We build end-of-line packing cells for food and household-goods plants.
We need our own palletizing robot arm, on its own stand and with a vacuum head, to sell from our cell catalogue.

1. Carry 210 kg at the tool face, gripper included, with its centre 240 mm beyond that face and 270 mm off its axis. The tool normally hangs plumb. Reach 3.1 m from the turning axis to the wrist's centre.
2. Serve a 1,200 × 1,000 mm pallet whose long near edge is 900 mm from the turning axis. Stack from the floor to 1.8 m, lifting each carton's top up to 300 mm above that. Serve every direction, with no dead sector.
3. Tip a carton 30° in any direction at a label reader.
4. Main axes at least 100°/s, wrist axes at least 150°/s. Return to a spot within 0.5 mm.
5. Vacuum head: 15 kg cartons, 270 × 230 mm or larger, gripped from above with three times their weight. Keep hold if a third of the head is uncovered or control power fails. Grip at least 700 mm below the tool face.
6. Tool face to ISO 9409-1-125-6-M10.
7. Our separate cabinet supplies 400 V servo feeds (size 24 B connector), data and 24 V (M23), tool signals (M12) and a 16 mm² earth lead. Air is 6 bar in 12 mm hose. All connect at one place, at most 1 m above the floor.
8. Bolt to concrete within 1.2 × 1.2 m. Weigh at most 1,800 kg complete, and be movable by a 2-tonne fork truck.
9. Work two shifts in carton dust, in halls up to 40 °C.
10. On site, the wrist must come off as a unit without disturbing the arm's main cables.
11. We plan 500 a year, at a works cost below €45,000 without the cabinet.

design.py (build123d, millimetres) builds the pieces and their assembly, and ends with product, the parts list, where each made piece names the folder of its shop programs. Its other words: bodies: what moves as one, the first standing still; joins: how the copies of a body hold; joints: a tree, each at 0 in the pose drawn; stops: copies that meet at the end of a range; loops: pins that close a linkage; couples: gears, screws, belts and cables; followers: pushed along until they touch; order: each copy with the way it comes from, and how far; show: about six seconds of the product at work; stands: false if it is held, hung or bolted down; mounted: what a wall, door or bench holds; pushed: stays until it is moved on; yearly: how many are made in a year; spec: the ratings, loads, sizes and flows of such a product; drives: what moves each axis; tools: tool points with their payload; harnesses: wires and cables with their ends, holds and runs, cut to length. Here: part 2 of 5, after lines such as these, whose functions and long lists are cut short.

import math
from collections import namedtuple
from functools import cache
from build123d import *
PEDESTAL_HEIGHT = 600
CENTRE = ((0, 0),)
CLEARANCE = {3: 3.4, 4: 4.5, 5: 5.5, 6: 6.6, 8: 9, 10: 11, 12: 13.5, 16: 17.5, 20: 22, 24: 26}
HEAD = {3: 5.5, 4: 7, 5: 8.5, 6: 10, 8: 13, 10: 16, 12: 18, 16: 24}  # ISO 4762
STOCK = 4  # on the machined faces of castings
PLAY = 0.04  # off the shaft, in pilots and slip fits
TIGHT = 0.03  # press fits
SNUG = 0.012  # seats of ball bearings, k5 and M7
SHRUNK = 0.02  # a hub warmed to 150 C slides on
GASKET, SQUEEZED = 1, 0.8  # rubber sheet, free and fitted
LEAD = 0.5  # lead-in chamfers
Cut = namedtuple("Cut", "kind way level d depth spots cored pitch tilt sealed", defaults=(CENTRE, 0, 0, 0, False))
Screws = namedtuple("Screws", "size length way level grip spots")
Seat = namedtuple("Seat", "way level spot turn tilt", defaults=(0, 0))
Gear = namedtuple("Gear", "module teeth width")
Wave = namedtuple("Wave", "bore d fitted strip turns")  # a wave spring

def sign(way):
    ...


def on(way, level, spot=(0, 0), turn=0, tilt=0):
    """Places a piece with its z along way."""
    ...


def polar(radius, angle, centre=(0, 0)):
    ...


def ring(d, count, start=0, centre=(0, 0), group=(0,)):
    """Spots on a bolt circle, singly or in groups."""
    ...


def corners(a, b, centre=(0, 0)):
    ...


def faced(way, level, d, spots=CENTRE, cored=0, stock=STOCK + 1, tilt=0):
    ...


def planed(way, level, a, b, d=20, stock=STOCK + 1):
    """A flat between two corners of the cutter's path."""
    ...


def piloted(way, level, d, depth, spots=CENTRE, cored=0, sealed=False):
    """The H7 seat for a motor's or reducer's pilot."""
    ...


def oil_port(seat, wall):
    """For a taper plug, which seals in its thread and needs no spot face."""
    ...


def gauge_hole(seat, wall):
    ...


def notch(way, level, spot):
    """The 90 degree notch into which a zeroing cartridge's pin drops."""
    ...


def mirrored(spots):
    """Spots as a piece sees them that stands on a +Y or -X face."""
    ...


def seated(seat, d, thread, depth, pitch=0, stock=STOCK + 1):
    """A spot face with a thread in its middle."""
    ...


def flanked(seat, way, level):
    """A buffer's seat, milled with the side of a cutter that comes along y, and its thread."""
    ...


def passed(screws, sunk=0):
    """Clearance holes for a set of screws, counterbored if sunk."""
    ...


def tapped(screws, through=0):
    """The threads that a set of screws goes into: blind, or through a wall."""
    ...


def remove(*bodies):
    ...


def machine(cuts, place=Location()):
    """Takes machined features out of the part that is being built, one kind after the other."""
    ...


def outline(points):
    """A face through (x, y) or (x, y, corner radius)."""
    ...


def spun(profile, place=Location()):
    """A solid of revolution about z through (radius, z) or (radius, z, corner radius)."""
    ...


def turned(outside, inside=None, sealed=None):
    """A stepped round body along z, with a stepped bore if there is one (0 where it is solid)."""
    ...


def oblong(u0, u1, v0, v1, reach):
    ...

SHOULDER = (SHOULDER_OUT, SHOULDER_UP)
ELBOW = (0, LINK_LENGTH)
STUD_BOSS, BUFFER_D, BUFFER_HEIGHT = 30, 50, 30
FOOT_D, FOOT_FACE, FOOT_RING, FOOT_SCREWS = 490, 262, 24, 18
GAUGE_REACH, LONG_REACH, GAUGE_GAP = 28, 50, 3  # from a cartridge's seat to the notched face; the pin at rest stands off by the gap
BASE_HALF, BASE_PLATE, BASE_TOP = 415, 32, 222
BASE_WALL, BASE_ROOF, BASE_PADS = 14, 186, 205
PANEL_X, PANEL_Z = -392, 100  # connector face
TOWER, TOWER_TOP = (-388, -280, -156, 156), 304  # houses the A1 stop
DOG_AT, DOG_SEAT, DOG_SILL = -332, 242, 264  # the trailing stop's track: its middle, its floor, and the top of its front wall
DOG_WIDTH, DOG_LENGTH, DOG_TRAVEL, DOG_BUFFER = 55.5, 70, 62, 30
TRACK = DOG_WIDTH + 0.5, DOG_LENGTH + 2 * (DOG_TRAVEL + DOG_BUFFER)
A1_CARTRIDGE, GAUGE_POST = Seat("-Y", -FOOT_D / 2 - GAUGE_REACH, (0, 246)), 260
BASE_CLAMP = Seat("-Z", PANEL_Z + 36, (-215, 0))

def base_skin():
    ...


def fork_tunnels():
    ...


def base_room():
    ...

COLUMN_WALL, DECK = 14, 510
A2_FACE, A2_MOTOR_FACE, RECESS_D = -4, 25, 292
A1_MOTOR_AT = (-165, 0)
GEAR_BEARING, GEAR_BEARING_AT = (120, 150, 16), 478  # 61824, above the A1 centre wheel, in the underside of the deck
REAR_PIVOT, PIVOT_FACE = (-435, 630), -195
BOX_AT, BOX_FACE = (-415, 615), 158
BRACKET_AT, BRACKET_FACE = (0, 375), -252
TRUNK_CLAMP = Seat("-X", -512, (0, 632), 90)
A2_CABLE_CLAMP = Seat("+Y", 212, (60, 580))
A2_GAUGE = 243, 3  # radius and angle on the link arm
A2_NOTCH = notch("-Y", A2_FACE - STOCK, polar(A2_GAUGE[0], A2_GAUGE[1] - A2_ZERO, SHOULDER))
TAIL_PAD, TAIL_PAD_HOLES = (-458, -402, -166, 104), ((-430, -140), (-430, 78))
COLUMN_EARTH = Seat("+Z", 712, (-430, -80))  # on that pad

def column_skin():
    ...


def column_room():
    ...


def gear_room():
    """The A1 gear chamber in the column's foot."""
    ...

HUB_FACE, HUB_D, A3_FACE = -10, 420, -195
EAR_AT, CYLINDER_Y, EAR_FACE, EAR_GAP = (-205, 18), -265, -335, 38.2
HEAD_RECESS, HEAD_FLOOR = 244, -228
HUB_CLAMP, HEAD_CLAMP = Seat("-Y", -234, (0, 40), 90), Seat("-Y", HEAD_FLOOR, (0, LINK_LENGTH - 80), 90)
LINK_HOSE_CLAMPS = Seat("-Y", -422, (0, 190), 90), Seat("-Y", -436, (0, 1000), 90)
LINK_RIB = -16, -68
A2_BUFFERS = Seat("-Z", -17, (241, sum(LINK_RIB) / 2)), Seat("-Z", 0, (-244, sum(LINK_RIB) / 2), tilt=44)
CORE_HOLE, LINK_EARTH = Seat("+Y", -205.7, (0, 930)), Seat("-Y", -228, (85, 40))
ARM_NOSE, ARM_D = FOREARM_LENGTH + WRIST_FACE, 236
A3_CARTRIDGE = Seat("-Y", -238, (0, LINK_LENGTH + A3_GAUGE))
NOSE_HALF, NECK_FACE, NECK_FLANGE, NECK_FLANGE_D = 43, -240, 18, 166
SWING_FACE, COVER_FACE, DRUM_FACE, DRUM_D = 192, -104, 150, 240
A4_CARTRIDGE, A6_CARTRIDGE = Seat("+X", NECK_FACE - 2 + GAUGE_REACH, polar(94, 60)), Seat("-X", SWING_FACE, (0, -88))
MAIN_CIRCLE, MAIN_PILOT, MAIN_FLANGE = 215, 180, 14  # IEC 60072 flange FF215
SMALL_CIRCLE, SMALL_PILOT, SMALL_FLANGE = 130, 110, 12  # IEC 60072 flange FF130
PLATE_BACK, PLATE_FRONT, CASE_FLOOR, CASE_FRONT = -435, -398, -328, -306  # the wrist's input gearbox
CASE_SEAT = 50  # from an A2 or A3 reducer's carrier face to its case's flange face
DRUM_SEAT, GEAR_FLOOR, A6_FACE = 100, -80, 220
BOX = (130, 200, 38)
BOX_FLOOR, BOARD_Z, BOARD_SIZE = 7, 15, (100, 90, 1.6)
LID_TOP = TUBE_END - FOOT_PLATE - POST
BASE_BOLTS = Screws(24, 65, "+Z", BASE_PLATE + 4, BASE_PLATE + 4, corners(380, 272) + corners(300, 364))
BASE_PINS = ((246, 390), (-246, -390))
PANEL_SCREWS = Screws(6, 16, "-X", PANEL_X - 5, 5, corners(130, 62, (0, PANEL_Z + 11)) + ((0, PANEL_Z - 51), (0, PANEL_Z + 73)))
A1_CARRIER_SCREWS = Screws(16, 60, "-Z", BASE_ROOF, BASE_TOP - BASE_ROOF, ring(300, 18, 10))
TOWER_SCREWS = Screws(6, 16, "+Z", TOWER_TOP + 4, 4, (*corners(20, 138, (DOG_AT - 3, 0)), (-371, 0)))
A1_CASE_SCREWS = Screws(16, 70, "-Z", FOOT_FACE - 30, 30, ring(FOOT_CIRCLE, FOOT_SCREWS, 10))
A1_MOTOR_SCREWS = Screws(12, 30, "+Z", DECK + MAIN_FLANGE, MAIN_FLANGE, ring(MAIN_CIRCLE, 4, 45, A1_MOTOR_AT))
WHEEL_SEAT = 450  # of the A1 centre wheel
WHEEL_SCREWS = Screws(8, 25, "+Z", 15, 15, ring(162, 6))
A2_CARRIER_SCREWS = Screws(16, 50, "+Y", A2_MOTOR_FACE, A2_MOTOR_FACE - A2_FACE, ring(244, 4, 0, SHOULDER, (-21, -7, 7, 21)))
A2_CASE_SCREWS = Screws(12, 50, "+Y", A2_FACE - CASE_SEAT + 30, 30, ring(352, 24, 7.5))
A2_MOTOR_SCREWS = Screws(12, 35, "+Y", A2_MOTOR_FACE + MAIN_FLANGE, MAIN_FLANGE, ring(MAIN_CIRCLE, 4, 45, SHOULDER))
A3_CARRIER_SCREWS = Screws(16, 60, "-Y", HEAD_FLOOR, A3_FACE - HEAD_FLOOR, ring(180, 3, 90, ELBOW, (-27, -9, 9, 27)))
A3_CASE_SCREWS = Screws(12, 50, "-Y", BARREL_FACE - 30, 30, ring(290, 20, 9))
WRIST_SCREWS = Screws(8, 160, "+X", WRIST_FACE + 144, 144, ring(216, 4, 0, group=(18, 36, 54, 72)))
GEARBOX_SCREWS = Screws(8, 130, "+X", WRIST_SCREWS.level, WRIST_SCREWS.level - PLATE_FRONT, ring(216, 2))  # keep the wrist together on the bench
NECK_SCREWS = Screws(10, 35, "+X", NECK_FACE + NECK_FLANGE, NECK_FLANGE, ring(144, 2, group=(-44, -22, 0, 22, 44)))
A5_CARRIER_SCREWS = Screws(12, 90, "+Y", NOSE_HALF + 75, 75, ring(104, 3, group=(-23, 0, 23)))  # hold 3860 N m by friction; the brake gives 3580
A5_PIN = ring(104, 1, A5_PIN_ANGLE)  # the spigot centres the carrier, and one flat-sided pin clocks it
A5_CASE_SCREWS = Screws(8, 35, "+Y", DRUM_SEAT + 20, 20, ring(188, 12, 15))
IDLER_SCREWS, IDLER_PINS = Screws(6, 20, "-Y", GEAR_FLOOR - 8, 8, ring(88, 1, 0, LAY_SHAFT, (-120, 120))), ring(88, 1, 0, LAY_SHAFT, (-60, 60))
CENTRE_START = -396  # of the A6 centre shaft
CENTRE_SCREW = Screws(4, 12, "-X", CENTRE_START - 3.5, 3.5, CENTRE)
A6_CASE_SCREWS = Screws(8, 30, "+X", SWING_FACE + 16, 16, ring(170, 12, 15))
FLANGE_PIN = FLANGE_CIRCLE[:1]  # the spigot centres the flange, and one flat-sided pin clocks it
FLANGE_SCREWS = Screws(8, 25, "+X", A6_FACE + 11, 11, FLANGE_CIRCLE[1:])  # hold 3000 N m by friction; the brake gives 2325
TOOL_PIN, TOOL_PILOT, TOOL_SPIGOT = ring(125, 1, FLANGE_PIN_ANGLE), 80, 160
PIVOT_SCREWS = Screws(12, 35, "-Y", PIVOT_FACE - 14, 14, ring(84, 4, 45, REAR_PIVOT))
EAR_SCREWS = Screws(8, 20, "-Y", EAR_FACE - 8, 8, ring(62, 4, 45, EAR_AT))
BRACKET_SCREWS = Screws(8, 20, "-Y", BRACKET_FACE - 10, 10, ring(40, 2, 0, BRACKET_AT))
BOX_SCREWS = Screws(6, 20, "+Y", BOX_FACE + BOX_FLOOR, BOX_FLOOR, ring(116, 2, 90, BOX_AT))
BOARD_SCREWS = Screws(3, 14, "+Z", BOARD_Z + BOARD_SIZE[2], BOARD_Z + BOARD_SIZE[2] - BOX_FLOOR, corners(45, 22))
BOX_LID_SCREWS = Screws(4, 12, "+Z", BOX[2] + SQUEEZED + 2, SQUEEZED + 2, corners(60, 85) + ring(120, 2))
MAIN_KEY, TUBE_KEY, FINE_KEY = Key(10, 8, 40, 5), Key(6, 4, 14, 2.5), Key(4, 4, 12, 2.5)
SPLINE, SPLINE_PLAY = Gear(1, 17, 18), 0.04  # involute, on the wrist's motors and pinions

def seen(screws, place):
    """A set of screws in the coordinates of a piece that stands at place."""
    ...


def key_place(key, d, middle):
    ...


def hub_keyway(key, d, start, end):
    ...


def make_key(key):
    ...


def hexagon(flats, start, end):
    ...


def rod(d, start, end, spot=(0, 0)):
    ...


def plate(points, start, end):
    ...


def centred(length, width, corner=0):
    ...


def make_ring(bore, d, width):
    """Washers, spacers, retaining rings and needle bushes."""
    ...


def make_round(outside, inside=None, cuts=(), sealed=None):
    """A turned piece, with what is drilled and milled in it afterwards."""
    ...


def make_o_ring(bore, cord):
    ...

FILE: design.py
@cache
def make_shaft_seal(bore, d, width):
    """DIN 3760 A."""
    with BuildPart() as part:
        add(spun([(bore / 2, 0), (d / 2, 0), (d / 2, width), (d / 2 - 1.5, width), (d / 2 - 1.5, 2), (bore / 2 + 1.5, 2), (bore / 2 + 1.5, width - 1), (bore / 2, width - 1)]))
    return part.part


def make_inner_ring(bore, d, width, tight=0):
    return make_ring(bore - tight, bore + 0.32 * (d - bore), width)


def make_outer_ring(bore, d, width):
    return make_ring(bore + 0.32 * (d - bore) + 0.6, d, width)


@cache
def make_race(bore, d, width, outer):
    """A ring of a roller or thin-section bearing; the inner one carries the rolling elements."""
    shoulder, track, third = bore + 0.3 * (d - bore), bore + 0.7 * (d - bore), width / 4
    if outer:
        return make_round((0, (d, width)), (0, (shoulder + 3, third), (track + 0.05, width - third), (shoulder + 3, width)))
    return make_round((0, (shoulder, third + 0.03), (track, width - third - 0.03), (shoulder, width)), (0, (bore, width)))


@cache
def make_thrust_ring(bore, d, width, turning):
    """A washer of a thrust ball bearing; the one on the shaft carries the balls."""
    washer, track = 0.3 * width, (bore + d) / 2
    if not turning:
        return make_ring(bore + 0.2, d, washer)
    with BuildPart() as part:
        add(Pos(0, 0, width - washer) * make_ring(bore + PLAY, d - 0.2, washer))
        add(Pos(0, 0, washer + 0.02) * make_ring(track - 2.4, track + 2.4, width - 2 * washer))
    return part.part


@cache
def make_wave_spring(spring):
    """Four waves a turn, crest to crest; drawn 0.2 higher than it sits."""
    mean, pitch = (spring.bore + spring.d) / 4, (spring.fitted + 0.2) / spring.turns
    half = [(0.08 * mean, 1), (0.64 * mean, 0), (0.76 * mean, 0), (0.98 * mean, 1), (spring.d, 1)]
    wave = [(-x, up) for x, up in half[::-1]] + half
    with BuildPart() as part:
        with BuildSketch(Plane.XZ):
            for turn in range(spring.turns):
                under = [(x, turn * pitch + (up + turn) % 2 * (pitch - spring.strip)) for x, up in wave]
                add(outline(under + [(x, z + spring.strip) for x, z in under[::-1]]))
        extrude(amount=spring.d, both=True)
        add(Pos(0, 0, -1) * make_ring(spring.bore, spring.d, spring.fitted + 2), mode=Mode.INTERSECT)
    return part.part


# ---------------------------------------------------------------- servo motors; the flange face is z = 0, the shaft points down
Servo = namedtuple("Servo", "square length notch flange pilot circle screw shaft shaft_length key")
MAIN_SERVO = Servo(190, 265, 64, MAIN_FLANGE, MAIN_PILOT, MAIN_CIRCLE, 12, 32, 58, MAIN_KEY)
SMALL_SERVO = Servo(126, 232, 38, SMALL_FLANGE, SMALL_PILOT, SMALL_CIRCLE, 8, 19, 30, None)
# Angled sockets for power and resolver: their mouths, the way the plugs come out, and their diameters.
MAIN_SOCKETS = ((124, -6, 204), (110, -20, 248)), (0, -1, 0), (40, 19)
TAIL_SOCKETS = ((82, 18, 168), (82, -18, 170)), (0, 0, -1), (25, 19)
INNER_SOCKETS = ((79, 16, 212), (79, -17, 210)), (0, 0, 1), (25, 19)


def servo_rooms(servo):
    """Diameter and far end of the rooms for rotor, brake and resolver."""
    return (round(0.55 * servo.square), servo.length - 100), (round(0.68 * servo.square), servo.length - 48), (54, servo.length - 10)


@cache
def make_servo_housing(servo, sockets):
    half, notch, end = servo.square / 2, servo.notch, servo.length - 26
    rotor, brake, resolver = servo_rooms(servo)

    def section(less):
        quarter = [(half - less, notch - 4), (notch + 3, notch - 4), (notch - 4, notch + 3), (notch - 4, half - less)]
        return [(Vector(*p).rotate(Axis.Z, turn).X, Vector(*p).rotate(Axis.Z, turn).Y) for turn in range(0, 360, 90) for p in quarter]

    with BuildPart() as part:
        add(plate(centred(servo.square, servo.square, 12), 0, servo.flange))
        add(plate(section(1.5), servo.flange, end))
        for start, stop in ((servo.flange, 30), (32, rotor[1] - 20), (rotor[1] - 18, brake[1] - 8), (brake[1] - 6, end)):  # shields, stator and brake housing
            add(plate(section(0), start, stop))
        add(plate([(*p, 8) for p in ring(servo.square - 1, 8, 22.5)], end, servo.length))  # resolver cap
        fillet(faces().sort_by(Axis.Z)[-1].edges(), 5)
        for spot in ring(0.7 * servo.square, 4, 45):  # the cap's sunk screws
            remove(Pos(*spot, servo.length - 3) * make_ring(HEAD[5], HEAD[5] + 2, 3), Pos(*spot) * hexagon(4, servo.length - 3, servo.length))
        add(turned((-3.5, (servo.pilot - PLAY, 1))))
        for mouth, d in zip(sockets[0], sockets[2]):
            neck = max(22, 0.8 * d)
            knee = Vector(mouth) - Vector(sockets[1]) * neck
            add(Solid.make_box(knee.X + d / 2 + 1 - half + 12, d + 2, d + 2, Plane((half - 12, knee.Y - d / 2 - 1, knee.Z - d / 2 - 1))))
            add(Solid.make_cylinder(d / 2, neck, Plane(knee, z_dir=sockets[1])))
        remove(rod(servo.shaft + 3.1, -4, resolver[1]), rod(rotor[0], 28, rotor[1]), rod(brake[0], rotor[1] + 12, brake[1]), rod(resolver[0], brake[1] + 14, resolver[1]))
        remove(*(rod(CLEARANCE[servo.screw], -1, servo.flange, spot) for spot in ring(servo.circle, 4, 45)))
    return part.part


@cache
def make_servo_rotor(servo):
    rotor, _, resolver = servo_rooms(servo)
    with BuildPart() as part:
        add(turned((-servo.shaft_length, (servo.shaft, -3), (servo.shaft + 3, 28.1), (rotor[0] - 1.5, rotor[1] - 0.1), (servo.shaft + 3, resolver[1] - 1))))
        if servo.key:
            add(key_place(servo.key, servo.shaft, 3 + servo.key.length / 2 - servo.shaft_length) * make_key(servo.key))
        else:
            remove(tooth_gaps(SPLINE._replace(width=servo.shaft_length - 4), -servo.shaft_length, SPLINE_PLAY))
    return part.part


def make_servo_brake(servo):
    rotor, brake, _ = servo_rooms(servo)
    return make_round((rotor[1] + 12, (brake[0], brake[1] - 14), (brake[0] - 12, brake[1] - 8), (brake[0], brake[1])), (rotor[1] + 12, (servo.shaft + 4, brake[1])))


def make_servo_resolver(servo):
    _, brake, resolver = servo_rooms(servo)
    return make_round((brake[1] + 14, resolver), (brake[1] + 14, (servo.shaft + 4, resolver[1])))


# ---------------------------------------------------------------- cycloidal reducers; the carrier's face is z = 0
Reducer = namedtuple("Reducer", "place case carrier spigot length bore input input_bore groove carrier_screws case_screws sunk")
SUN_SHOULDER = GEAR_BEARING_AT - BASE_TOP
SUN_END = SUN_SHOULDER + GEAR_BEARING[2]
END_CAP = 19, 6  # closes the A6 carrier's centre hole, through which an anvil backs the input shaft while its gear is pressed on
A1_REDUCER = Reducer(on("+Z", BASE_TOP), (10, (FOOT_D, 40), (420 - PLAY, 65), (404, 170)), 360, 150, 170, (-5, (100 - TIGHT, 140), (144, 152), (130.1, 170)),
                     (140.1, (143, 151.9), (130, 214), (190, 228), (130 - PLAY, SUN_SHOULDER), (GEAR_BEARING[0] + SHRUNK, SUN_END)), (140.1, (106, SUN_END)),
                     (420, 52), A1_CARRIER_SCREWS, (A1_CASE_SCREWS,), 0)
A2_REDUCER = Reducer(on("-Y", A2_FACE), (4, (318, 20), (380, CASE_SEAT), (320 - PLAY, 75), (304, 150)), 276, MAIN_PILOT, 150, (-5, (50.1, 110), (60, 122), (40.1, 150)),
                     (-24, (50, 110.1), (59, 121.9), (40, 160)), (-24, (32, 31), (0, 160)), (320, 62), A2_CARRIER_SCREWS, (A2_CASE_SCREWS,), 0)
A3_REDUCER = Reducer(on("+Y", A3_FACE), (4, (258, 20), (316, CASE_SEAT), (260 - PLAY, 75), (240, 110)), 214, 100, 110, (-5, (0, 70), (56, 82), (45.1, 110)),
                     (70.1, (55, 81.9), (45, 140), (40, 201), (45, 260)), (70.1, (0, 205), (32, 260)), (260, 62), A3_CARRIER_SCREWS, (A3_CASE_SCREWS,), 0)
A4_REDUCER = Reducer(on("-X", NECK_FACE), (2, (ARM_D, 66), (196 - PLAY, 69)), NECK_FLANGE_D, 0, 66, (0, (80, 6.5), (38, 20), (50, 30), (40.1, 66)),
                     (20.1, (49, 29.9), (40, 70), (46, 94), (40, 110)), (20.1, (32, 110)), None, NECK_SCREWS, (WRIST_SCREWS, GEARBOX_SCREWS), 43)
A5_REDUCER = Reducer(on("+Y", NOSE_HALF), (8, (162, 36), (170 - PLAY, 57), (205, 77)), 136, 66, 90, (-5, (46, 9), (31.1, 50), (40, 60), (30.1, 90)),
                     (-18, (25, 9), (31, 50.1), (39, 59.9), (30, 90)), None, (170, 47), A5_CARRIER_SCREWS, (A5_CASE_SCREWS,), 0)
A6_REDUCER = Reducer(on("-X", A6_FACE), (2, (195, 28), (140 - PLAY, 50), (134, 76)), 114, TOOL_PILOT, 76, (-5, (END_CAP[0], 40), (30, 50), (20.1, 76)),
                     (40.1, (29, 49.9), (20, 84), (12, 99)), None, (140, 39), FLANGE_SCREWS, (A6_CASE_SCREWS,), 10)
CARRIER_PLACES = {A2_REDUCER: on("-Y", A2_FACE, SHOULDER), A3_REDUCER: on("+Y", A3_FACE, ELBOW)}
CARRIER_PINS = {A5_REDUCER: [Cut("ream", "-Z", 0, 10, 11, mirrored(A5_PIN))], A6_REDUCER: [Cut("ream", "-Z", 0, 8, 12, mirrored(FLANGE_PIN))]}
A1_DRAIN = Seat("+X", FOOT_D / 2 - 0.5, (0, 22))  # just above the reducer's lip seal, the lowest point of A1's oil
CASE_CUTS = {A1_REDUCER: [*oil_port(A1_DRAIN, 64), notch("-Y", -FOOT_D / 2, (0, A1_CARTRIDGE.spot[1] - BASE_TOP))],
             A4_REDUCER: [notch("-Z", A4_REDUCER.case[0], *mirrored([A4_CARTRIDGE.spot]))],
             A6_REDUCER: gauge_hole(Seat("+Z", A6_FACE - SWING_FACE, *mirrored([A6_CARTRIDGE.spot])), GAUGE_REACH)}


def carrier_place(reducer):
    return CARRIER_PLACES.get(reducer, reducer.place)


def carrier_cuts(reducer):
    screws = seen(reducer.carrier_screws, carrier_place(reducer))
    return (passed(screws, reducer.length - screws.level) if reducer is A5_REDUCER else [tapped(screws)]) + CARRIER_PINS.get(reducer, [])


def main_bearings(reducer, play):
    """The steps of the two angular-contact rows and of the two cycloid discs between them."""
    d, start, end = reducer.carrier, reducer.case[0] + 8, min(reducer.case[-1][1] - 4, reducer.length - 16)
    row, middle, gap = (end - start) / 5, (start + end) / 2, d + (2 if not play else 0)
    return ((gap, start + play), (d + 12 - play, start + row), (gap, start + row + 2), (d + 8 - 10 * play, middle - 1), (gap, middle + 1),
            (d + 8 - 10 * play, end - row - 2), (gap, end - row), (d + 12 - play, end - play))


def make_reducer_case(reducer):
    with BuildPart() as part:
        add(turned(reducer.case, (reducer.case[0], *main_bearings(reducer, 0), (reducer.carrier + 2, reducer.case[-1][1]))))
        if reducer is A2_REDUCER:  # its end shield carries the far end of the long input shaft
            d, end = reducer.case[-1]
            add(turned((end - 2, (d, end + 10)), (end - 2, (reducer.carrier + 2, end + 2), (reducer.bore[-1][0], end + 10))))
        if reducer.groove:
            d, middle = reducer.groove
            remove(Pos(0, 0, middle - 2) * make_ring(d - 4.8, d + 1, 4))
        else:  # A4 shows, as the wrist's black ring
            add(spun([(0, 0), (98, 0), (ARM_D / 2 + 0.2, 24, 26), (ARM_D / 2 + 0.2, 70), (0, 70)]), mode=Mode.INTERSECT)
        machine([cut for screws in reducer.case_screws for cut in passed(seen(screws, reducer.place), reducer.sunk)] + CASE_CUTS.get(reducer, []))
    return part.part


def make_reducer_carrier(reducer):
    sun, end = reducer.bore[-1][0] + 0.5, reducer.length
    planet = (reducer.carrier - sun) / 2 - 8 - 12 * (reducer is A5_REDUCER)
    start = (-5, (reducer.spigot - PLAY, 0)) if reducer.spigot else (0,)
    with BuildPart() as part:
        add(turned((*start, *main_bearings(reducer, 0.05), (reducer.carrier, end)), reducer.bore))
        remove(rod(reducer.carrier - 10, end - 14, end))
        for spot in ring(sun + planet, 3, 60):  # planet wheels on the three cranks
            add(Pos(*spot) * turned((end - 15, (planet / 2, end - 12), (planet, end - 3), (planet / 3, end))))
        machine(carrier_cuts(reducer))
    return part.part


def make_reducer_input(reducer):
    start, end = reducer.input[0], reducer.input[-1][1]
    with BuildPart() as part:
        add(turned(reducer.input, reducer.input_bore))
        if reducer is A1_REDUCER:
            machine(SUN_CUTS)
        elif reducer is A2_REDUCER:
            remove(hub_keyway(MAIN_KEY, MAIN_SERVO.shaft, start, start + 54))
        elif reducer is A3_REDUCER:
            remove(hub_keyway(MAIN_KEY, MAIN_SERVO.shaft, end - 54, end))
        elif reducer is A5_REDUCER:
            add(key_place(TUBE_KEY, 25, start + 12) * make_key(TUBE_KEY))
        else:
            key = TUBE_KEY if reducer is A4_REDUCER else FINE_KEY
            add(key_place(key, reducer.input[-1][0], end - 1.5 - key.length / 2) * make_key(key))
    return part.part


SUN_CUTS = [tapped(seen(WHEEL_SCREWS, Pos(0, 0, BASE_TOP - WHEEL_SEAT)))]


def make_case_o_ring(reducer):
    return make_o_ring(reducer.groove[0] - 5, 3)


def o_ring_place(reducer):
    return reducer.place * Pos(0, 0, reducer.groove[1])


# ---------------------------------------------------------------- gears
PRESSURE_ANGLE, BACKLASH = 20, 0.12
A1_PINION, A1_WHEEL = Gear(3, 20, 28), Gear(3, 90, 24)
WRIST_PINION, WRIST_WHEEL = Gear(2, 20, 18), Gear(2, 62, 16)
CROSS_GEAR, IDLER_GEAR = Gear(2, 23, 12), Gear(2, 30, 12)  # 13.6 m/s at A6's top speed
Mitre = namedtuple("Mitre", "gear bore hub front back key")  # from the apex
A5_MITRE, A6_MITRE = Mitre(Gear(2.5, 23, 8), 25, 40, 25, 52, TUBE_KEY), Mitre(Gear(2, 19, 7), 12, 21, 15, 30, FINE_KEY)


def flank(module, teeth, backlash, count=5, addendum=1):
    """(radius, half angle) up one involute flank, from the root."""
    pitch, angle = module * teeth / 2, math.radians(PRESSURE_ANGLE)
    base, root, tip = pitch * math.cos(angle), pitch - 1.25 * module, pitch + addendum * module
    low, half = max(base, root), (math.pi * module / 2 - backlash) / (2 * pitch) + math.tan(angle) - angle
    radii = [low + (tip - low) * (k / (count - 1)) ** 1.5 for k in range(count)]
    curve = [(r, math.degrees(half - math.tan(math.acos(base / r)) + math.acos(base / r))) for r in radii]
    return [(root, curve[0][1])] * (root < base) + curve


def spur_teeth(gear, start, backlash, addendum=1):
    curve, curves, step = flank(gear.module, gear.teeth, backlash, addendum=addendum), [], 360 / gear.teeth
    for k in range(gear.teeth):
        up, down = ([polar(r, k * step + way * a) for r, a in curve] for way in (-1, 1))
        for points in (up, down):
            curves += [Edge.make_spline([Vector(p) for p in points[-5:]])] + [Edge.make_line(*points[:2])] * (len(points) > 5)
        curves += [Edge.make_line(up[-1], down[-1]), Edge.make_line(down[0], polar(curve[0][0], (k + 1) * step - curve[0][1]))]
    return Solid.extrude(Pos(0, 0, start) * Face(Wire(curves)), (0, 0, gear.width))


def tip_diameter(gear):
    return gear.module * (gear.teeth + 2)


def tooth_gaps(gear, start, backlash=BACKLASH):
    return rod(tip_diameter(gear) + 2, start, start + gear.width) - spur_teeth(gear, start, backlash)


@cache
def make_mitre(mitre):
    module, teeth, width = mitre.gear
    pitch, half = module * teeth / 2, math.sqrt(0.5)
    small = 1 - width * half / pitch
    curve = flank(module, teeth / half, BACKLASH / 3, 3)
    curve = [(curve[0][0] - 0.6, curve[0][1]), *curve[-3:]]

    def on_back_cone(r, angle=0):
        along, across = polar(r, angle)
        return Vector(along * half, across, 2 * pitch - along * half)

    heel = [on_back_cone(r, a) for r, a in curve] + [on_back_cone(r, -a) for r, a in curve[::-1]]
    tooth = Solid.make_loft([Wire.make_polygon([p * f for p in heel]) for f in (0.995, small)], True)
    root, hub, bore = on_back_cone(pitch / half - 1.25 * module), mitre.hub / 2, (mitre.bore - TIGHT) / 2
    with BuildPart() as part:
        add(spun([(bore, mitre.front), (root.X * mitre.front / root.Z, mitre.front), (root.X, root.Z), (root.X - 1.5, root.Z + 1.5), (hub, root.Z + 1.5),
                  (hub, mitre.back - 2), (mitre.bore / 2 + 3, mitre.back), (bore, mitre.back)]))
        add([tooth.rotate(Axis.Z, 360 * k / teeth) for k in range(teeth)])
        remove(hub_keyway(mitre.key, mitre.bore, 0, mitre.back))
    return part.part


COUPLING_D, ENGAGED, END_PLAY = 35, 24, 0.5


@cache
def make_coupling(bore, key):
    """A sleeve that plugs onto a spline; its far end, which has the bore, is tight and keyed on a shaft."""
    (_, start), (d, end), minor = ((0, bore[0]), *bore[1:])[-2], bore[-1], SPLINE.module * (SPLINE.teeth - 0.9)
    with BuildPart() as part:
        add(turned((0, (COUPLING_D, end)), (0, (minor, bore[0]), *bore[1:])))
        remove(spur_teeth(SPLINE._replace(width=ENGAGED + 1), 0, 0, 1.2))
        remove(spun([(0, 0), (minor / 2 + 3, 0), (minor / 2 - 1, 4), (0, 4)]), hub_keyway(key, d, start, end))
    return part.part


def make_shaft_coupling():
    return make_coupling((ENGAGED + END_PLAY, (DRIVE_SHAFT.d - TIGHT, 50)), TUBE_KEY)


def make_a6_coupling():
    """A screw through its web draws it onto the centre shaft's end; its rim is the seat of the shaft's wave spring."""
    web, seat, end = (x - A6_COUPLING_AT for x in (CENTRE_SCREW.level, CENTRE_START, SPRING_SEAT))
    return make_coupling((web, (CLEARANCE[CENTRE_SCREW.size], seat), (CENTRE_SHAFT.d - SNUG, end)), FINE_KEY)


# ---------------------------------------------------------------- small fittings; each stands on z = 0 with its thread below
STUD = 10  # length of the M8 studs
CLAMP_HEIGHT, HOSE_HEIGHT, HOSE_SPACING = 36, 24, 30
TRUNK_D, CONDUIT_D, HOSE_D, BRANCH_D = 53, 42.5, 23, 18
PAIR_BORES = 28, 21  # the M23 and M17 couplers of the A6 motor's leads
TOOL_BORES = 19, 14  # past the wrist the air hose and the valve's cable have thinner conduits, which can wind on the extension


def make_buffer():
    """It gives 18 mm and takes about 700 J; the drive's peak torque alone presses it with 35 MPa. It is renewed after a crash."""
    r = BUFFER_D / 2
    with BuildPart() as part:
        add(spun([(0, -STUD), (4, -STUD), (4, 0), (r - 1.5, 0), (r, 1.5), (r, 4), (r - 1, BUFFER_HEIGHT, 2), (0, BUFFER_HEIGHT)]))
    return part.part


def make_a1_buffer():
    with BuildPart() as part:
        add(spun([(0, -STUD), (4, -STUD), (4, 0), (25, 0), (25, DOG_BUFFER - 9, 10), (17, DOG_BUFFER), (0, DOG_BUFFER)]))
    return part.part


def make_a5_buffer():
    return make_round((-8, (6, 0), (30, A5_BUFFER)))


def make_cartridge(reach):
    """Pin, barrel, thread, collar and cap."""
    tip = GAUGE_GAP - reach
    return make_round((tip, (4, tip + 8), (6, -STUD), (8, 0), (16, 5), (12, 12), (15, 20)))


@cache
def make_taper_plug():
    """DIN 906, M16 x 1.5."""
    with BuildPart() as part:
        add(turned((-10, (16, 0))))
        remove(hexagon(8, -5, 0))
    return part.part


@cache
def make_button_screw():
    """ISO 7380, M8 x 25."""
    with BuildPart() as part:
        add(spun([(0, -25), (4 - LEAD, -25), (4, LEAD - 25), (4, 0), (7, 0), (7, 0.8), (5.2, 3.4, 5), (3.4, 4.4), (0, 4.4)]))
        remove(hexagon(5, 1.8, 4.4))
    return part.part


@cache
def make_nut(size, flats, height):
    """ISO 4032."""
    with BuildPart() as part:
        add(hexagon(flats, 0, height))
        remove(rod(size, 0, height))
    return part.part


def make_diamond_pin(d, length, oversize=SNUG):
    """Its lower half is pressed in; its upper half is relieved along x, so that it only clocks what a round pin or a spigot centres."""
    half, waist, land, reach = length / 2, 0.35 * d, 0.1 * d, 0.55 * d
    with BuildPart() as part:
        add(turned((0, (d + oversize, half), (d, length))))
        remove(rod(2 * reach, half, length) - plate([(waist, 0), (land, reach), (-land, reach), (-waist, 0), (-land, -reach), (land, -reach)], half, length))
    return part.part


def make_end_cap(d, width):
    return make_round((0, (d, width)), (0, (0, 1.5), (d - 3, width)))


def make_sight_cap():
    return make_round((-10, (24, 0), (38, 3)), (-10, (18, 0), (0, 3)))


def make_core_cap():
    return make_round((-10, (55, 0), (62, 2.5)), (-10, (48, 0), (0, 2.5)))


def make_burst_plug():
    """Its closed cap takes the jet, and lets the oil out through two small holes at the sides."""
    with BuildPart() as part:
        add(turned((-10, (16, 1), (20, 13))))
        add(hexagon(22, 0, 6))
        remove(rod(6, -10, 2), rod(6, 2.5, 10.5), on("+X", -11, (0, 8.5)) * rod(2, 0, 22))
    return part.part


def make_breather():
    d, _, length = BREATHER_THREAD
    with BuildPart() as part:
        add(turned((-length, (d, 14), (20, 28)), (-length, (4, 24), (0, 28))))
        add(hexagon(13, 0, 6) - rod(4, 0, 6))
        remove(on("+X", -11, (0, 18)) * rod(2, 0, 22))
    return part.part


@cache
def make_plug():
    """DIN 908, M16 x 1.5."""
    with BuildPart() as part:
        add(turned((-10, (16, 0), (21, 3))))
        remove(hexagon(8, -4, 3))
    return part.part


@cache
def make_clamp(bore, high=CLAMP_HEIGHT, spacing=0, second=0):
    """A hinged holder for one conduit or two, which run along x; the second may be thinner."""
    half = (bore + abs(spacing)) / 2 + 6
    with BuildPart() as part:
        with BuildSketch(Plane.YZ):
            add(outline([(-15, 0), (15, 0), (half, high - bore / 2 - 2, 4), (half, high + bore / 2 + 5, bore / 2), (-half, high + bore / 2 + 5, bore / 2), (-half, high - bore / 2 - 2, 4)]))
            with Locations((half, high), (-half, high)):  # hinge and catch
                Circle(4)
            for way, d in ((1, bore), (-1, second or bore)):
                with Locations((way * spacing / 2, high)):
                    Circle(d / 2, mode=Mode.SUBTRACT)
        extrude(amount=13, both=True)
        add(rod(8, -STUD, 0))
    return part.part


def make_hose_clamp():
    return make_clamp(HOSE_D, HOSE_HEIGHT, HOSE_SPACING)


def make_tool_clamp():
    return make_clamp(TOOL_BORES[0], HOSE_HEIGHT, -HOSE_SPACING, TOOL_BORES[1])


def make_coupler_holder():
    return make_clamp(PAIR_BORES[0], HOSE_HEIGHT, HOSE_SPACING, PAIR_BORES[1])


def make_grommet():
    return make_round((-16, (48, 0), (58, 5)), (-16, (30, -10), (13, 0), (30, 5)))


@cache
def make_gland():
    with BuildPart() as part:
        add(turned((-8, (16, 0), (15.2, 5.5), (21.2, 20), (17, 25))))
        add(hexagon(19, 0, 3.5))
        remove(rod(7, -8, 25))
    return part.part


def make_idler_stud():
    """A shoulder screw, 12 x 12, that clamps the idler's bearing."""
    with BuildPart() as part:
        add(turned((-7.5, (10, 0.2), (12, 12), (18, 20))))
        remove(hexagon(6, 15, 20))
    return part.part


MOTOR_SOCKET, DATA_SOCKET, TOOL_SOCKET, AIR_SOCKET = (0, PANEL_Z), (92, PANEL_Z), (-88, PANEL_Z + 22), (-88, PANEL_Z - 14)
SOCKET_HOLES, SOCKET_WINDOW = (65, 16), (112, 36)  # heavy-duty connector, size 24 B


def make_motor_socket():
    with BuildPart() as part:
        add(plate(centred(108, 35, 4), -22, 0))
        add(plate(centred(140, 45, 5), 0, 5))
        add(plate(centred(120, 43, 5), 5, 29))
        remove(plate(centred(112, 35, 3), 14, 29), *(rod(CLEARANCE[4], 0, 5, spot) for spot in corners(*SOCKET_HOLES)))
    return part.part


def make_round_socket(d):
    return make_round((-20, (d, 0), (d + 8, 4), (d + 1, 22)), (-20, (0, 10), (d - 5, 22)))


def make_air_socket():
    return make_round((-20, (20, 0), (26, 6), (19, 20)), (-20, (7, 20)))


@cache
def make_earth_stud(length=STUD):
    """Its serrated collar sits on bare metal; the cable lugs go under its nut."""
    nut = EARTH_COLLAR + 2 * LUG_THICK
    with BuildPart() as part:
        add(turned((-length, (8, 20))))
        add([hexagon(13, 0, EARTH_COLLAR), hexagon(13, nut, nut + 6.5)])
    return part.part


def make_earth_bolt():
    """The cell's 16 mm2 earth lead goes on its outer end, the robot's bonding leads on the inner."""
    return make_earth_stud(PANEL_THICK + EARTH_INSIDE)


def make_accumulator():
    with BuildPart() as part:
        add(spun([(4, -12), (9, -12), (9, 0), (16, 0), (16, 20), (65, 34, 56), (65, 170, 56), (15, 176), (15, 186), (0, 186),
                  (0, 170), (59, 164, 50), (59, 40, 50), (4, 26)]))
        add(hexagon(41, 0, 16) - rod(8, 0, 16))
        add(Pos(0, 0, 98) * make_ring(124, 132, 8))  # weld seam
    return part.part


def make_gauge():
    return make_round((-10, (16, 0), (22, 14), (63, 42)), (-10, (0, 39), (56, 42)))


def make_fill_valve():
    return make_round((-10, (16, 0), (22, 8), (14, 18), (22, 36)))


EJECTOR_AT = (-86, 40)
EJECTOR_PORTS = (0, 22, 52), (0, -6, 52)  # air and signal
EJECTOR_SCREWS = Screws(4, 12, "+Z", LID_TOP + 6, 6, ring(84, 2, 90, EJECTOR_AT))


def make_ejector():
    with BuildPart() as part:
        add(plate(centred(26, 96, 3), 0, 6))
        add(plate(centred(26, 70, 3), 6, 42))
        add([rod(d, 42, port[2], port[:2]) for d, port in zip((18, 12), EJECTOR_PORTS)])
        add(on("-Y", -35, (0, 28)) * rod(16, 0, 3))  # silencer
        remove(rod(12, 0, 32), rod(8, 24, 52, EJECTOR_PORTS[0][:2]), on("-Y", 24, (0, 28)) * rod(6, 0, 62))  # suction port, inlet and nozzle
        remove(*(rod(CLEARANCE[4], 0, 6, spot) for spot in ring(84, 2, 90)))
    return part.part


# ---------------------------------------------------------------- pedestal
TOP_SIZE, TOP_THICK, TOP_OPENING = 850, 40, 520
TOP_OUTLINE = centred(TOP_SIZE, TOP_SIZE, 35)
TOP_CHAMFER, FOOT_CHAMFER = 2, 1  # break the cut edges of both plates
SKIM = 1  # milled off the top under the base's four pads after welding
LEG, LEG_AT, TUBE_WALL, TUBE_CORNER = 130, 320, 5, 8
LEG_WALL, LEG_CORNER, FOOT_THICK, GUSSET_THICK = 8, 12, 25, 12
LEG_LENGTH, RAIL_LENGTH = PEDESTAL_HEIGHT + SKIM - TOP_THICK - FOOT_THICK, 2 * LEG_AT - LEG
TOP_RAIL, MID_RAIL, MID_RAIL_Z = (120, 120), (120, 180), -322
PEDESTAL_FOOT, ANCHORS = oblong(-135, 135, -135, 205, 15), corners(97, 97)  # four M20 round each leg, so that it is pulled straight
GUSSET = [(0, 0), (125, 0), (125, 25), (20, 205), (0, 205)]
TOP_CUTS = (*(planed("+Z", -SKIM, a, b, stock=SKIM) for a, b in zip(corners(BASE_PADS - 5, BASE_PADS - 5), corners(TOP_SIZE / 2 - 5, TOP_SIZE / 2 - 5))),
            tapped(BASE_BOLTS._replace(level=BASE_BOLTS.level - SKIM), TOP_THICK), Cut("ream", "+Z", -SKIM, 20, 25, BASE_PINS))


def flat_piece(points, thickness, holes=(), cuts=(), edge=0):
    """A piece cut from plate, with its holes (d, spots), and a chamfer round both faces if it has an edge."""
    with BuildPart() as part:
        with BuildSketch():
            add(outline(points))
            for d, spots in holes:
                with Locations(*spots):
                    Circle(d / 2, mode=Mode.SUBTRACT)
        extrude(amount=thickness)
        if edge:
            chamfer([rim for face in part.faces().filter_by(Axis.Z) for rim in face.outer_wire().edges()], edge)
        machine(cuts)
    return part.part


def make_pedestal_top():
    return flat_piece(TOP_OUTLINE, -TOP_THICK, [(TOP_OPENING, CENTRE)], TOP_CUTS, TOP_CHAMFER)


@cache
def make_box_tube(width, height, length, wall=TUBE_WALL, corner=TUBE_CORNER):
    with BuildPart() as part:
        with BuildSketch():
            RectangleRounded(width, height, corner)
            RectangleRounded(width - 2 * wall, height - 2 * wall, corner - wall, mode=Mode.SUBTRACT)
        extrude(amount=length)
    return part.part


def make_pedestal_leg():
    return make_box_tube(LEG, LEG, LEG_LENGTH, LEG_WALL, LEG_CORNER)


def make_top_rail():
    return make_box_tube(*TOP_RAIL, RAIL_LENGTH)


def make_middle_rail():
    return make_box_tube(*MID_RAIL, RAIL_LENGTH)


@cache
def make_pedestal_foot():
    return flat_piece(PEDESTAL_FOOT, FOOT_THICK, [(CLEARANCE[20], ANCHORS)], edge=FOOT_CHAMFER)


@cache
def make_gusset():
    return flat_piece(GUSSET, GUSSET_THICK)


# ---------------------------------------------------------------- base
EARTH_BOLT, BASE_EARTH = (45, PANEL_Z + 42), Seat("-Z", BASE_ROOF, (-75, -85))  # through the connector plate, and under the base's roof
EARTH_COLLAR, LUG_THICK, EARTH_INSIDE = 6, 1.5, 12  # a stud takes two cable lugs


def stud_seats(*seats, d=STUD_BOSS + 8, stock=STOCK + 1):
    return [cut for seat in seats for cut in seated(seat, d, 8, STUD + 3, stock=stock)]


def plug_seat(seat, wall):
    return [*seated(seat, 26, 16, 13, 1.5, 12), Cut("drill", seat.way, seat.level, 10, wall, (seat.spot,))]

BASE_CUTS = (
    *(planed("-Z", 0, a, b) for a, b in zip(corners(BASE_PADS, BASE_PADS), corners(BASE_HALF, BASE_HALF))),
    faced("-Z", BASE_ROOF, 340, cored=130), *passed(A1_CARRIER_SCREWS), *stud_seats(BASE_CLAMP),
    faced("+Z", BASE_TOP, 400, cored=130), piloted("+Z", BASE_TOP, A1_REDUCER.spigot, 40, cored=136),
    faced("+Z", BASE_PLATE, 48, BASE_BOLTS.spots, stock=12), *passed(BASE_BOLTS), Cut("ream", "+Z", BASE_PLATE + 2, 20, BASE_PLATE + 3, BASE_PINS),
    planed("+Z", TOWER_TOP, (TOWER[0] + 10, TOWER[2] + 10), (TOWER[1] - 10, TOWER[3] - 10)), tapped(TOWER_SCREWS),
    planed("+Z", DOG_SEAT, *corners(TRACK[0] / 2 - 10, TRACK[1] / 2 - 10, (DOG_AT, 0))[::2], stock=TOWER_TOP - DOG_SEAT),
    planed("+Z", DOG_SILL, (DOG_AT + TRACK[0] / 2 - 2, -90), (TOWER[1], 90), stock=TOWER_TOP - DOG_SILL),
    Cut("slot", "+Z", GAUGE_POST + 1, 20, 28, ring(44, 2, 0, (0, A1_CARTRIDGE.level - 10))), *gauge_hole(A1_CARTRIDGE, 23),
    planed("-X", PANEL_X, (-146, 46), (146, 192), stock=8), tapped(PANEL_SCREWS), stud_seats(BASE_EARTH)[1])


def casting(skin, rooms, cuts):
    with BuildPart() as part:
        add(skin, clean=False)
        for room in rooms:
            remove(room)
        machine(cuts)
    return part.part


def make_base():
    return casting(base_skin(), [base_room(), *fork_tunnels()], BASE_CUTS)


PANEL = oblong(-140, 140, PANEL_Z - 60, PANEL_Z + 82, 8)
PANEL_THICK = PANEL_SCREWS.grip
SOCKET_SCREWS = Screws(4, 10, "+Z", PANEL_THICK + 5, 5, corners(*SOCKET_HOLES, MOTOR_SOCKET))
PANEL_CUTS = (tapped(SOCKET_SCREWS), *(Cut("tap", "+Z", PANEL_THICK, d, PANEL_THICK + 3, (spot,), pitch=1.5) for d, spot in ((25, DATA_SOCKET), (16, TOOL_SOCKET), (20, AIR_SOCKET))),
              Cut("tap", "+Z", PANEL_THICK, 8, PANEL_THICK + 3, (EARTH_BOLT,)))


def make_connector_plate():
    with BuildPart() as part:
        add(flat_piece(PANEL, PANEL_THICK, [(CLEARANCE[6], PANEL_SCREWS.spots)], PANEL_CUTS))
        with BuildSketch(), Locations(MOTOR_SOCKET):
            RectangleRounded(*SOCKET_WINDOW, 4)
        extrude(amount=PANEL_THICK, mode=Mode.SUBTRACT)
    return part.part


DOG_HEIGHT, DOG_NOSE = TOWER_TOP - DOG_SEAT - 0.5, (80, 17)  # the nose's reach and half width
DOG_HALF = [(*DOG_NOSE, 4), (DOG_WIDTH / 2, DOG_NOSE[1], 11), (DOG_WIDTH / 2, DOG_LENGTH / 2, 2), (-DOG_WIDTH / 2, DOG_LENGTH / 2, 2)]
DOG_OUTLINE = [(x, -y, r) for x, y, r in DOG_HALF[::-1]] + DOG_HALF
A1_BUFFERS = [Seat(way, sign(way) * DOG_LENGTH / 2, (0, DOG_HEIGHT / 2)) for way in ("+Y", "-Y")]
DOG_CUTS = (planed("-Z", DOG_SILL - DOG_SEAT + 2, (DOG_WIDTH / 2 + 10, -32), (DOG_NOSE[0] - 8, 32), stock=DOG_SILL - DOG_SEAT + 2),
            *(Cut("tap", seat.way, seat.level, 8, STUD + 3, (seat.spot,)) for seat in A1_BUFFERS))


def make_trailing_stop():
    """The column's lug slides it along its track, so that A1 turns more than once round; at 185.6 degrees a buffer meets the track's end.
    The drive's peak torque puts 52 kN on it; its tempered nose bears 140. The buffer gives 12 mm and takes about 500 J, 28 degrees a second with the rated load at full reach;
    above that speed the controller's limits brake the axis."""
    return flat_piece(DOG_OUTLINE, DOG_HEIGHT, cuts=DOG_CUTS)


def make_stop_cover():
    return flat_piece(oblong(TOWER[0] + 6, -296, TOWER[2] + 6, TOWER[3] - 6, 14), TOWER_SCREWS.grip, [(CLEARANCE[6], TOWER_SCREWS.spots)])


TUBE_BOTTOM, TUBE_TOP = BASE_TOP - 17, DECK + 12
CABLE_TUBE = (100, 4, TUBE_TOP - TUBE_BOTTOM)  # diameter, wall, length


def make_tube(d, wall, length, cuts=()):
    """A length of stock tube, or of bar if the wall is 0."""
    with BuildPart() as part:
        with BuildSketch():
            Circle(d / 2)
            if wall:
                Circle(d / 2 - wall, mode=Mode.SUBTRACT)
        extrude(amount=length)
        machine(cuts)
    return part.part


def make_cable_tube():
    return make_tube(*CABLE_TUBE)


def make_edge_guard():
    """A rubber channel that grips each end of the cable tube."""
    d, wall, _ = CABLE_TUBE
    out, bore = d / 2, d / 2 - wall
    with BuildPart() as part:
        add(spun([(out - 0.5, -10), (out + 2, -10), (out + 2, 4, 3), (bore - 2, 4, 3), (bore - 2, -10), (bore + 0.5, -10), (bore, 0), (out, 0)]))
    return part.part


# ---------------------------------------------------------------- rotating column
A1_FILLER = Seat("+Z", DECK + 2, (-48, -108))
COLUMN_CUTS = (
    faced("-Y", A2_FACE, 330, (SHOULDER,), 168), piloted("-Y", A2_FACE, MAIN_PILOT, 35, (SHOULDER,), 168),
    faced("-Y", PIVOT_FACE, 120, (REAR_PIVOT,)), Cut("bore", "-Y", PIVOT_FACE, 50, 21, (REAR_PIVOT,)), tapped(PIVOT_SCREWS),
    planed("-Y", BRACKET_FACE, *corners(26, 17, BRACKET_AT)[::2]), tapped(BRACKET_SCREWS),
    faced("+Y", A2_MOTOR_FACE, RECESS_D - 10, (SHOULDER,), MAIN_PILOT), *passed(A2_CARRIER_SCREWS), tapped(A2_MOTOR_SCREWS, A2_MOTOR_FACE - A2_FACE),
    planed("+Y", BOX_FACE, *corners(24, 76, (BOX_AT[0] + 5, BOX_AT[1]))[::2]), tapped(BOX_SCREWS), *stud_seats(A2_CABLE_CLAMP),
    faced("-Z", FOOT_FACE, FOOT_D + 10, cored=400), piloted("-Z", FOOT_FACE, A1_REDUCER.groove[0], 28, cored=412, sealed=True), tapped(A1_CASE_SCREWS, FOOT_RING),
    Cut("bore", "-Z", GEAR_BEARING_AT, GEAR_BEARING[1], GEAR_BEARING[2] + 1),  # H7, in line with the pilot; the outer ring floats
    planed("+Z", DECK, *corners(88, 88, A1_MOTOR_AT)[::2]), faced("+Z", DECK, 128),
    piloted("+Z", DECK, MAIN_PILOT, 5, (A1_MOTOR_AT,)), Cut("sink", "+Z", DECK, 76, 38, (A1_MOTOR_AT,)), tapped(A1_MOTOR_SCREWS),
    Cut("bore", "+Z", DECK, 120, 12), Cut("sink", "+Z", DECK, 106, 32), *plug_seat(A1_FILLER, 36), A2_NOTCH,
    planed("+Z", COLUMN_EARTH.level, (TAIL_PAD[0] + 6, TAIL_PAD[2] + 4), (TAIL_PAD[1] - 6, TAIL_PAD[3] - 4), stock=10),
    Cut("tap", "+Z", COLUMN_EARTH.level, 8, STUD + 3, (COLUMN_EARTH.spot, *TAIL_PAD_HOLES)),
    Cut("slot", "+Z", TRUNK_CLAMP.spot[1] + 20, 20, 40, ring(40, 2, 90, (TRUNK_CLAMP.level - 10, 0))), stud_seats(TRUNK_CLAMP)[1])


def make_column():
    return casting(column_skin(), [column_room(), gear_room()], COLUMN_CUTS)


Wheel = namedtuple("Wheel", "gear start outside bore key cuts splined ground", defaults=(None, (), False, ()))
A1_PINION_PIECE = Wheel(A1_PINION, 0, (0, (tip_diameter(A1_PINION), A1_PINION.width), (50, 55)), MAIN_SERVO.shaft - TIGHT, MAIN_KEY)
CENTRE_WHEEL = Wheel(A1_WHEEL, 0, (0, (tip_diameter(A1_WHEEL), A1_WHEEL.width)), 130, cuts=tuple(passed(WHEEL_SCREWS, 9)))
A4_WHEEL, A5_WHEEL = (Wheel(WRIST_WHEEL, 0, (0, (tip_diameter(WRIST_WHEEL), WRIST_WHEEL.width)), bore, TUBE_KEY) for bore in (40 - TIGHT, 25 - SHRUNK))
CROSS_HUB = IDLER_SCREWS.grip + 1
CROSS_WHEEL = Wheel(CROSS_GEAR, CROSS_HUB, (0, (18, CROSS_HUB), (tip_diameter(CROSS_GEAR), CROSS_HUB + CROSS_GEAR.width)), 12, FINE_KEY)
IDLER_WHEEL = Wheel(IDLER_GEAR, 0, (0, (tip_diameter(IDLER_GEAR), IDLER_GEAR.width)), 32 - SHRUNK)
PINION_START, A4_WHEEL_AT, A5_WHEEL_AT = -466, NECK_FACE - A4_REDUCER.input[-1][1], -372
# A wrist pinion's bearings are pressed on by their inner rings, and slide in H7 seats; the small one passes the wheels, and a wave spring behind it loads both with 90 N.
PINION_BEARING, END_BEARING, PINION_SEAL, PINION_SPRING = (20, 42, 12), (17, 35, 10), (19, 30, 7), Wave(28, 34.6, 2, 0.4, 1)
PINION_LANDS = (PINION_SEAL[0], PLATE_FRONT - PINION_BEARING[2] - 1), (PINION_BEARING[0] + SNUG, PLATE_FRONT), (END_BEARING[0] + SNUG, CASE_FLOOR + END_BEARING[2])
A4_PINION, A5_PINION = (Wheel(WRIST_PINION, x, (PINION_START, (tip_diameter(SPLINE), PINION_START + SPLINE.width), (14, PLATE_BACK - 2), *PINION_LANDS[:2], (26, x),
                                                (tip_diameter(WRIST_PINION), x + WRIST_PINION.width), (22, CASE_FLOOR), PINION_LANDS[2]), 0, splined=True, ground=PINION_LANDS)
                        for x in (A4_WHEEL_AT - 1, A5_WHEEL_AT - 1))


@cache
def make_wheel(wheel):
    start, end = wheel.outside[0], wheel.outside[-1][1]
    with BuildPart() as part:
        add(turned(wheel.outside, (start, (wheel.bore, end))))
        remove(tooth_gaps(wheel.gear, wheel.start))
        if wheel.splined:
            remove(tooth_gaps(SPLINE, start, SPLINE_PLAY))
        if wheel.key:
            remove(hub_keyway(wheel.key, wheel.bore, start, end))
        machine(wheel.cuts)
    return part.part


def make_a1_pinion():
    return make_wheel(A1_PINION_PIECE)


def make_a1_centre_wheel():
    return make_wheel(CENTRE_WHEEL)


def make_a4_pinion():
    return make_wheel(A4_PINION)


def make_a5_pinion():
    return make_wheel(A5_PINION)


def make_a4_wheel():
    return make_wheel(A4_WHEEL)


def make_a5_wheel():
    return make_wheel(A5_WHEEL)


def make_cross_wheel():
    return make_wheel(CROSS_WHEEL)


def make_idler_wheel():
    return make_wheel(IDLER_WHEEL)


BRACKET_WIDTH, BRACKET_TOP, BRACKET_SHELF, BRACKET_REACH, BRACKET_BEND = 70, 395, 330, 235, 16
SHELF_CLAMP, SHELF_HOSE_CLAMP = Seat("+Z", BRACKET_SHELF, (0, -318)), Seat("+Z", BRACKET_SHELF, (0, -450))
BRACKET_CUTS = (Cut("tap", "+Z", BRACKET_SHELF, 8, STUD + 3, (SHELF_CLAMP.spot, SHELF_HOSE_CLAMP.spot)),)


def make_conduit_bracket():
    thick, back = BRACKET_SCREWS.grip, BRACKET_FACE
    with BuildPart() as part:
        with BuildSketch(Plane.YZ):
            add(outline([(back, BRACKET_TOP), (back - thick, BRACKET_TOP), (back - thick, BRACKET_SHELF, BRACKET_BEND), (back - BRACKET_REACH, BRACKET_SHELF),
                         (back - BRACKET_REACH, BRACKET_SHELF - thick), (back, BRACKET_SHELF - thick, BRACKET_BEND + thick)]))
        extrude(amount=BRACKET_WIDTH / 2, both=True)
        machine([*passed(BRACKET_SCREWS), *BRACKET_CUTS])
    return part.part


# The resolver box: z out of the column's left side, y down
BOX_OUTLINE, GLAND_Z = centred(*BOX[:2], 8), BOARD_Z + 6
RESOLVER_PLUGS, DATA_PLUG = {1: (0, 1), 2: (37.5, 1), 3: (-37.5, -1), 4: (-12.5, -1), 5: (12.5, -1), 6: (37.5, -1)}, (-37.5, 1)  # x, and which end
DATA_NETS, DATA_PINS = ("+24V", "GND", "TX_P", "TX_N", "RX_P", "RX_N"), (1, 2, 6, 7, 9, 8)
PLUG_PITCH, RESOLVER_ROW, DATA_ROW = 3, 4, 5  # Micro-Fit 3.0, pins in each of two rows: the plug that brings 24 V is too wide for a resolver's header
HEADERS = [*((*plug, RESOLVER_ROW) for plug in RESOLVER_PLUGS.values()), (*DATA_PLUG, DATA_ROW)]
UPPER_GLANDS, LOWER_GLANDS = ([x for x, end in (*RESOLVER_PLUGS.values(), DATA_PLUG) if end == way] for way in (-1, 1))
BOX_CUTS = (Cut("pocket", "+Z", BOX[2], 16, BOX[2] - BOX_FLOOR, ((-47, -84), (47, 84))), tapped(BOX_LID_SCREWS), Cut("tap", "-Z", 0, BOARD_SCREWS.size, BOX_FLOOR + 1, BOARD_SCREWS.spots),
            *passed(seen(BOX_SCREWS, on("+Y", BOX_FACE, BOX_AT))),
            Cut("tap", "-Y", -BOX[1] / 2, 16, 11, tuple((x, GLAND_Z) for x in UPPER_GLANDS), pitch=1.5),
            Cut("tap", "+Y", BOX[1] / 2, 16, 11, tuple((x, GLAND_Z) for x in LOWER_GLANDS), pitch=1.5))


def resolver_nets(axis):
    return "EXC_P", "EXC_N", f"SIN{axis}_P", f"SIN{axis}_N", f"COS{axis}_P", f"COS{axis}_N", f"TEMP{axis}", "GND"


def make_resolver_box():
    return flat_piece(BOX_OUTLINE, BOX[2], cuts=BOX_CUTS)


def make_box_lid():
    return flat_piece(BOX_OUTLINE, 2, [(CLEARANCE[4], BOX_LID_SCREWS.spots)])


def make_gasket(outer, inner, screws):
    with BuildPart() as part:
        with BuildSketch():
            add(outer)
            add(inner, mode=Mode.SUBTRACT)
            with Locations(*screws.spots):
                Circle(CLEARANCE[screws.size] / 2, mode=Mode.SUBTRACT)
        extrude(amount=GASKET)
    return part.part


def make_box_gasket():
    return make_gasket(outline(BOX_OUTLINE), outline(centred(110, 184, 8)), BOX_LID_SCREWS)


def make_resolver_board():
    pegs = [(x + way * ((row - 1) * PLUG_PITCH / 2 - 2.15), end * (BOARD_SIZE[1] / 2 - 4.6)) for x, end, row in HEADERS for way in (-1, 1)]  # of the Micro-Fit headers
    return flat_piece(centred(*BOARD_SIZE[:2]), BOARD_SIZE[2], [(3.2, BOARD_SCREWS.spots), (3, pegs)])


# ---------------------------------------------------------------- link arm
A2_FILLER, A2_DRAIN = Seat("-Y", -214, (0, -70)), Seat("-Z", -210, (0, -116))  # with the link arm lowered the filler marks the level
A2_CARTRIDGE = Seat("-Y", A2_FACE - STOCK - LONG_REACH, polar(*A2_GAUGE))
EAR_PIN = 40
LINK_CUTS = (
    Cut("pocket", "-X", -269, 20, 115, ((CYLINDER_Y - EAR_GAP / 2 + 10, -60), (CYLINDER_Y + EAR_GAP / 2 - 10, 125)), cored=30),
    faced("+Y", HUB_FACE, HUB_D + 10, cored=370), Cut("sink", "+Y", HUB_FACE, 386, HUB_FACE - A2_FACE + CASE_SEAT, cored=310),
    piloted("+Y", A2_FACE - CASE_SEAT, A2_REDUCER.groove[0], 28, cored=312, sealed=True), tapped(A2_CASE_SCREWS),
    faced("+Y", A3_FACE, 290, (ELBOW,)), Cut("bore", "+Y", A3_FACE, A3_REDUCER.spigot, 6, (ELBOW,)),
    faced("-Y", HEAD_FLOOR, 222, (ELBOW,)), *passed(A3_CARRIER_SCREWS), Cut("tap", "-Y", HEAD_FLOOR, 8, STUD + 3, (HEAD_CLAMP.spot,)),
    faced("-Y", EAR_FACE, 88, (EAR_AT,)), Cut("bore", "-Y", EAR_FACE, EAR_PIN, 118, (EAR_AT,)), tapped(EAR_SCREWS),
    *stud_seats(HUB_CLAMP, LINK_EARTH, *LINK_HOSE_CLAMPS), *stud_seats(A2_CARTRIDGE, A3_CARTRIDGE, d=20, stock=11), *seated(A2_FILLER, 26, 16, 17, 1.5, 8),
    *gauge_hole(A2_CARTRIDGE, 43), *gauge_hole(A3_CARTRIDGE, 31), *oil_port(A2_DRAIN, 21),
    *(cut for seat in A2_BUFFERS for cut in flanked(seat, "+Y", LINK_RIB[0] + 1)))
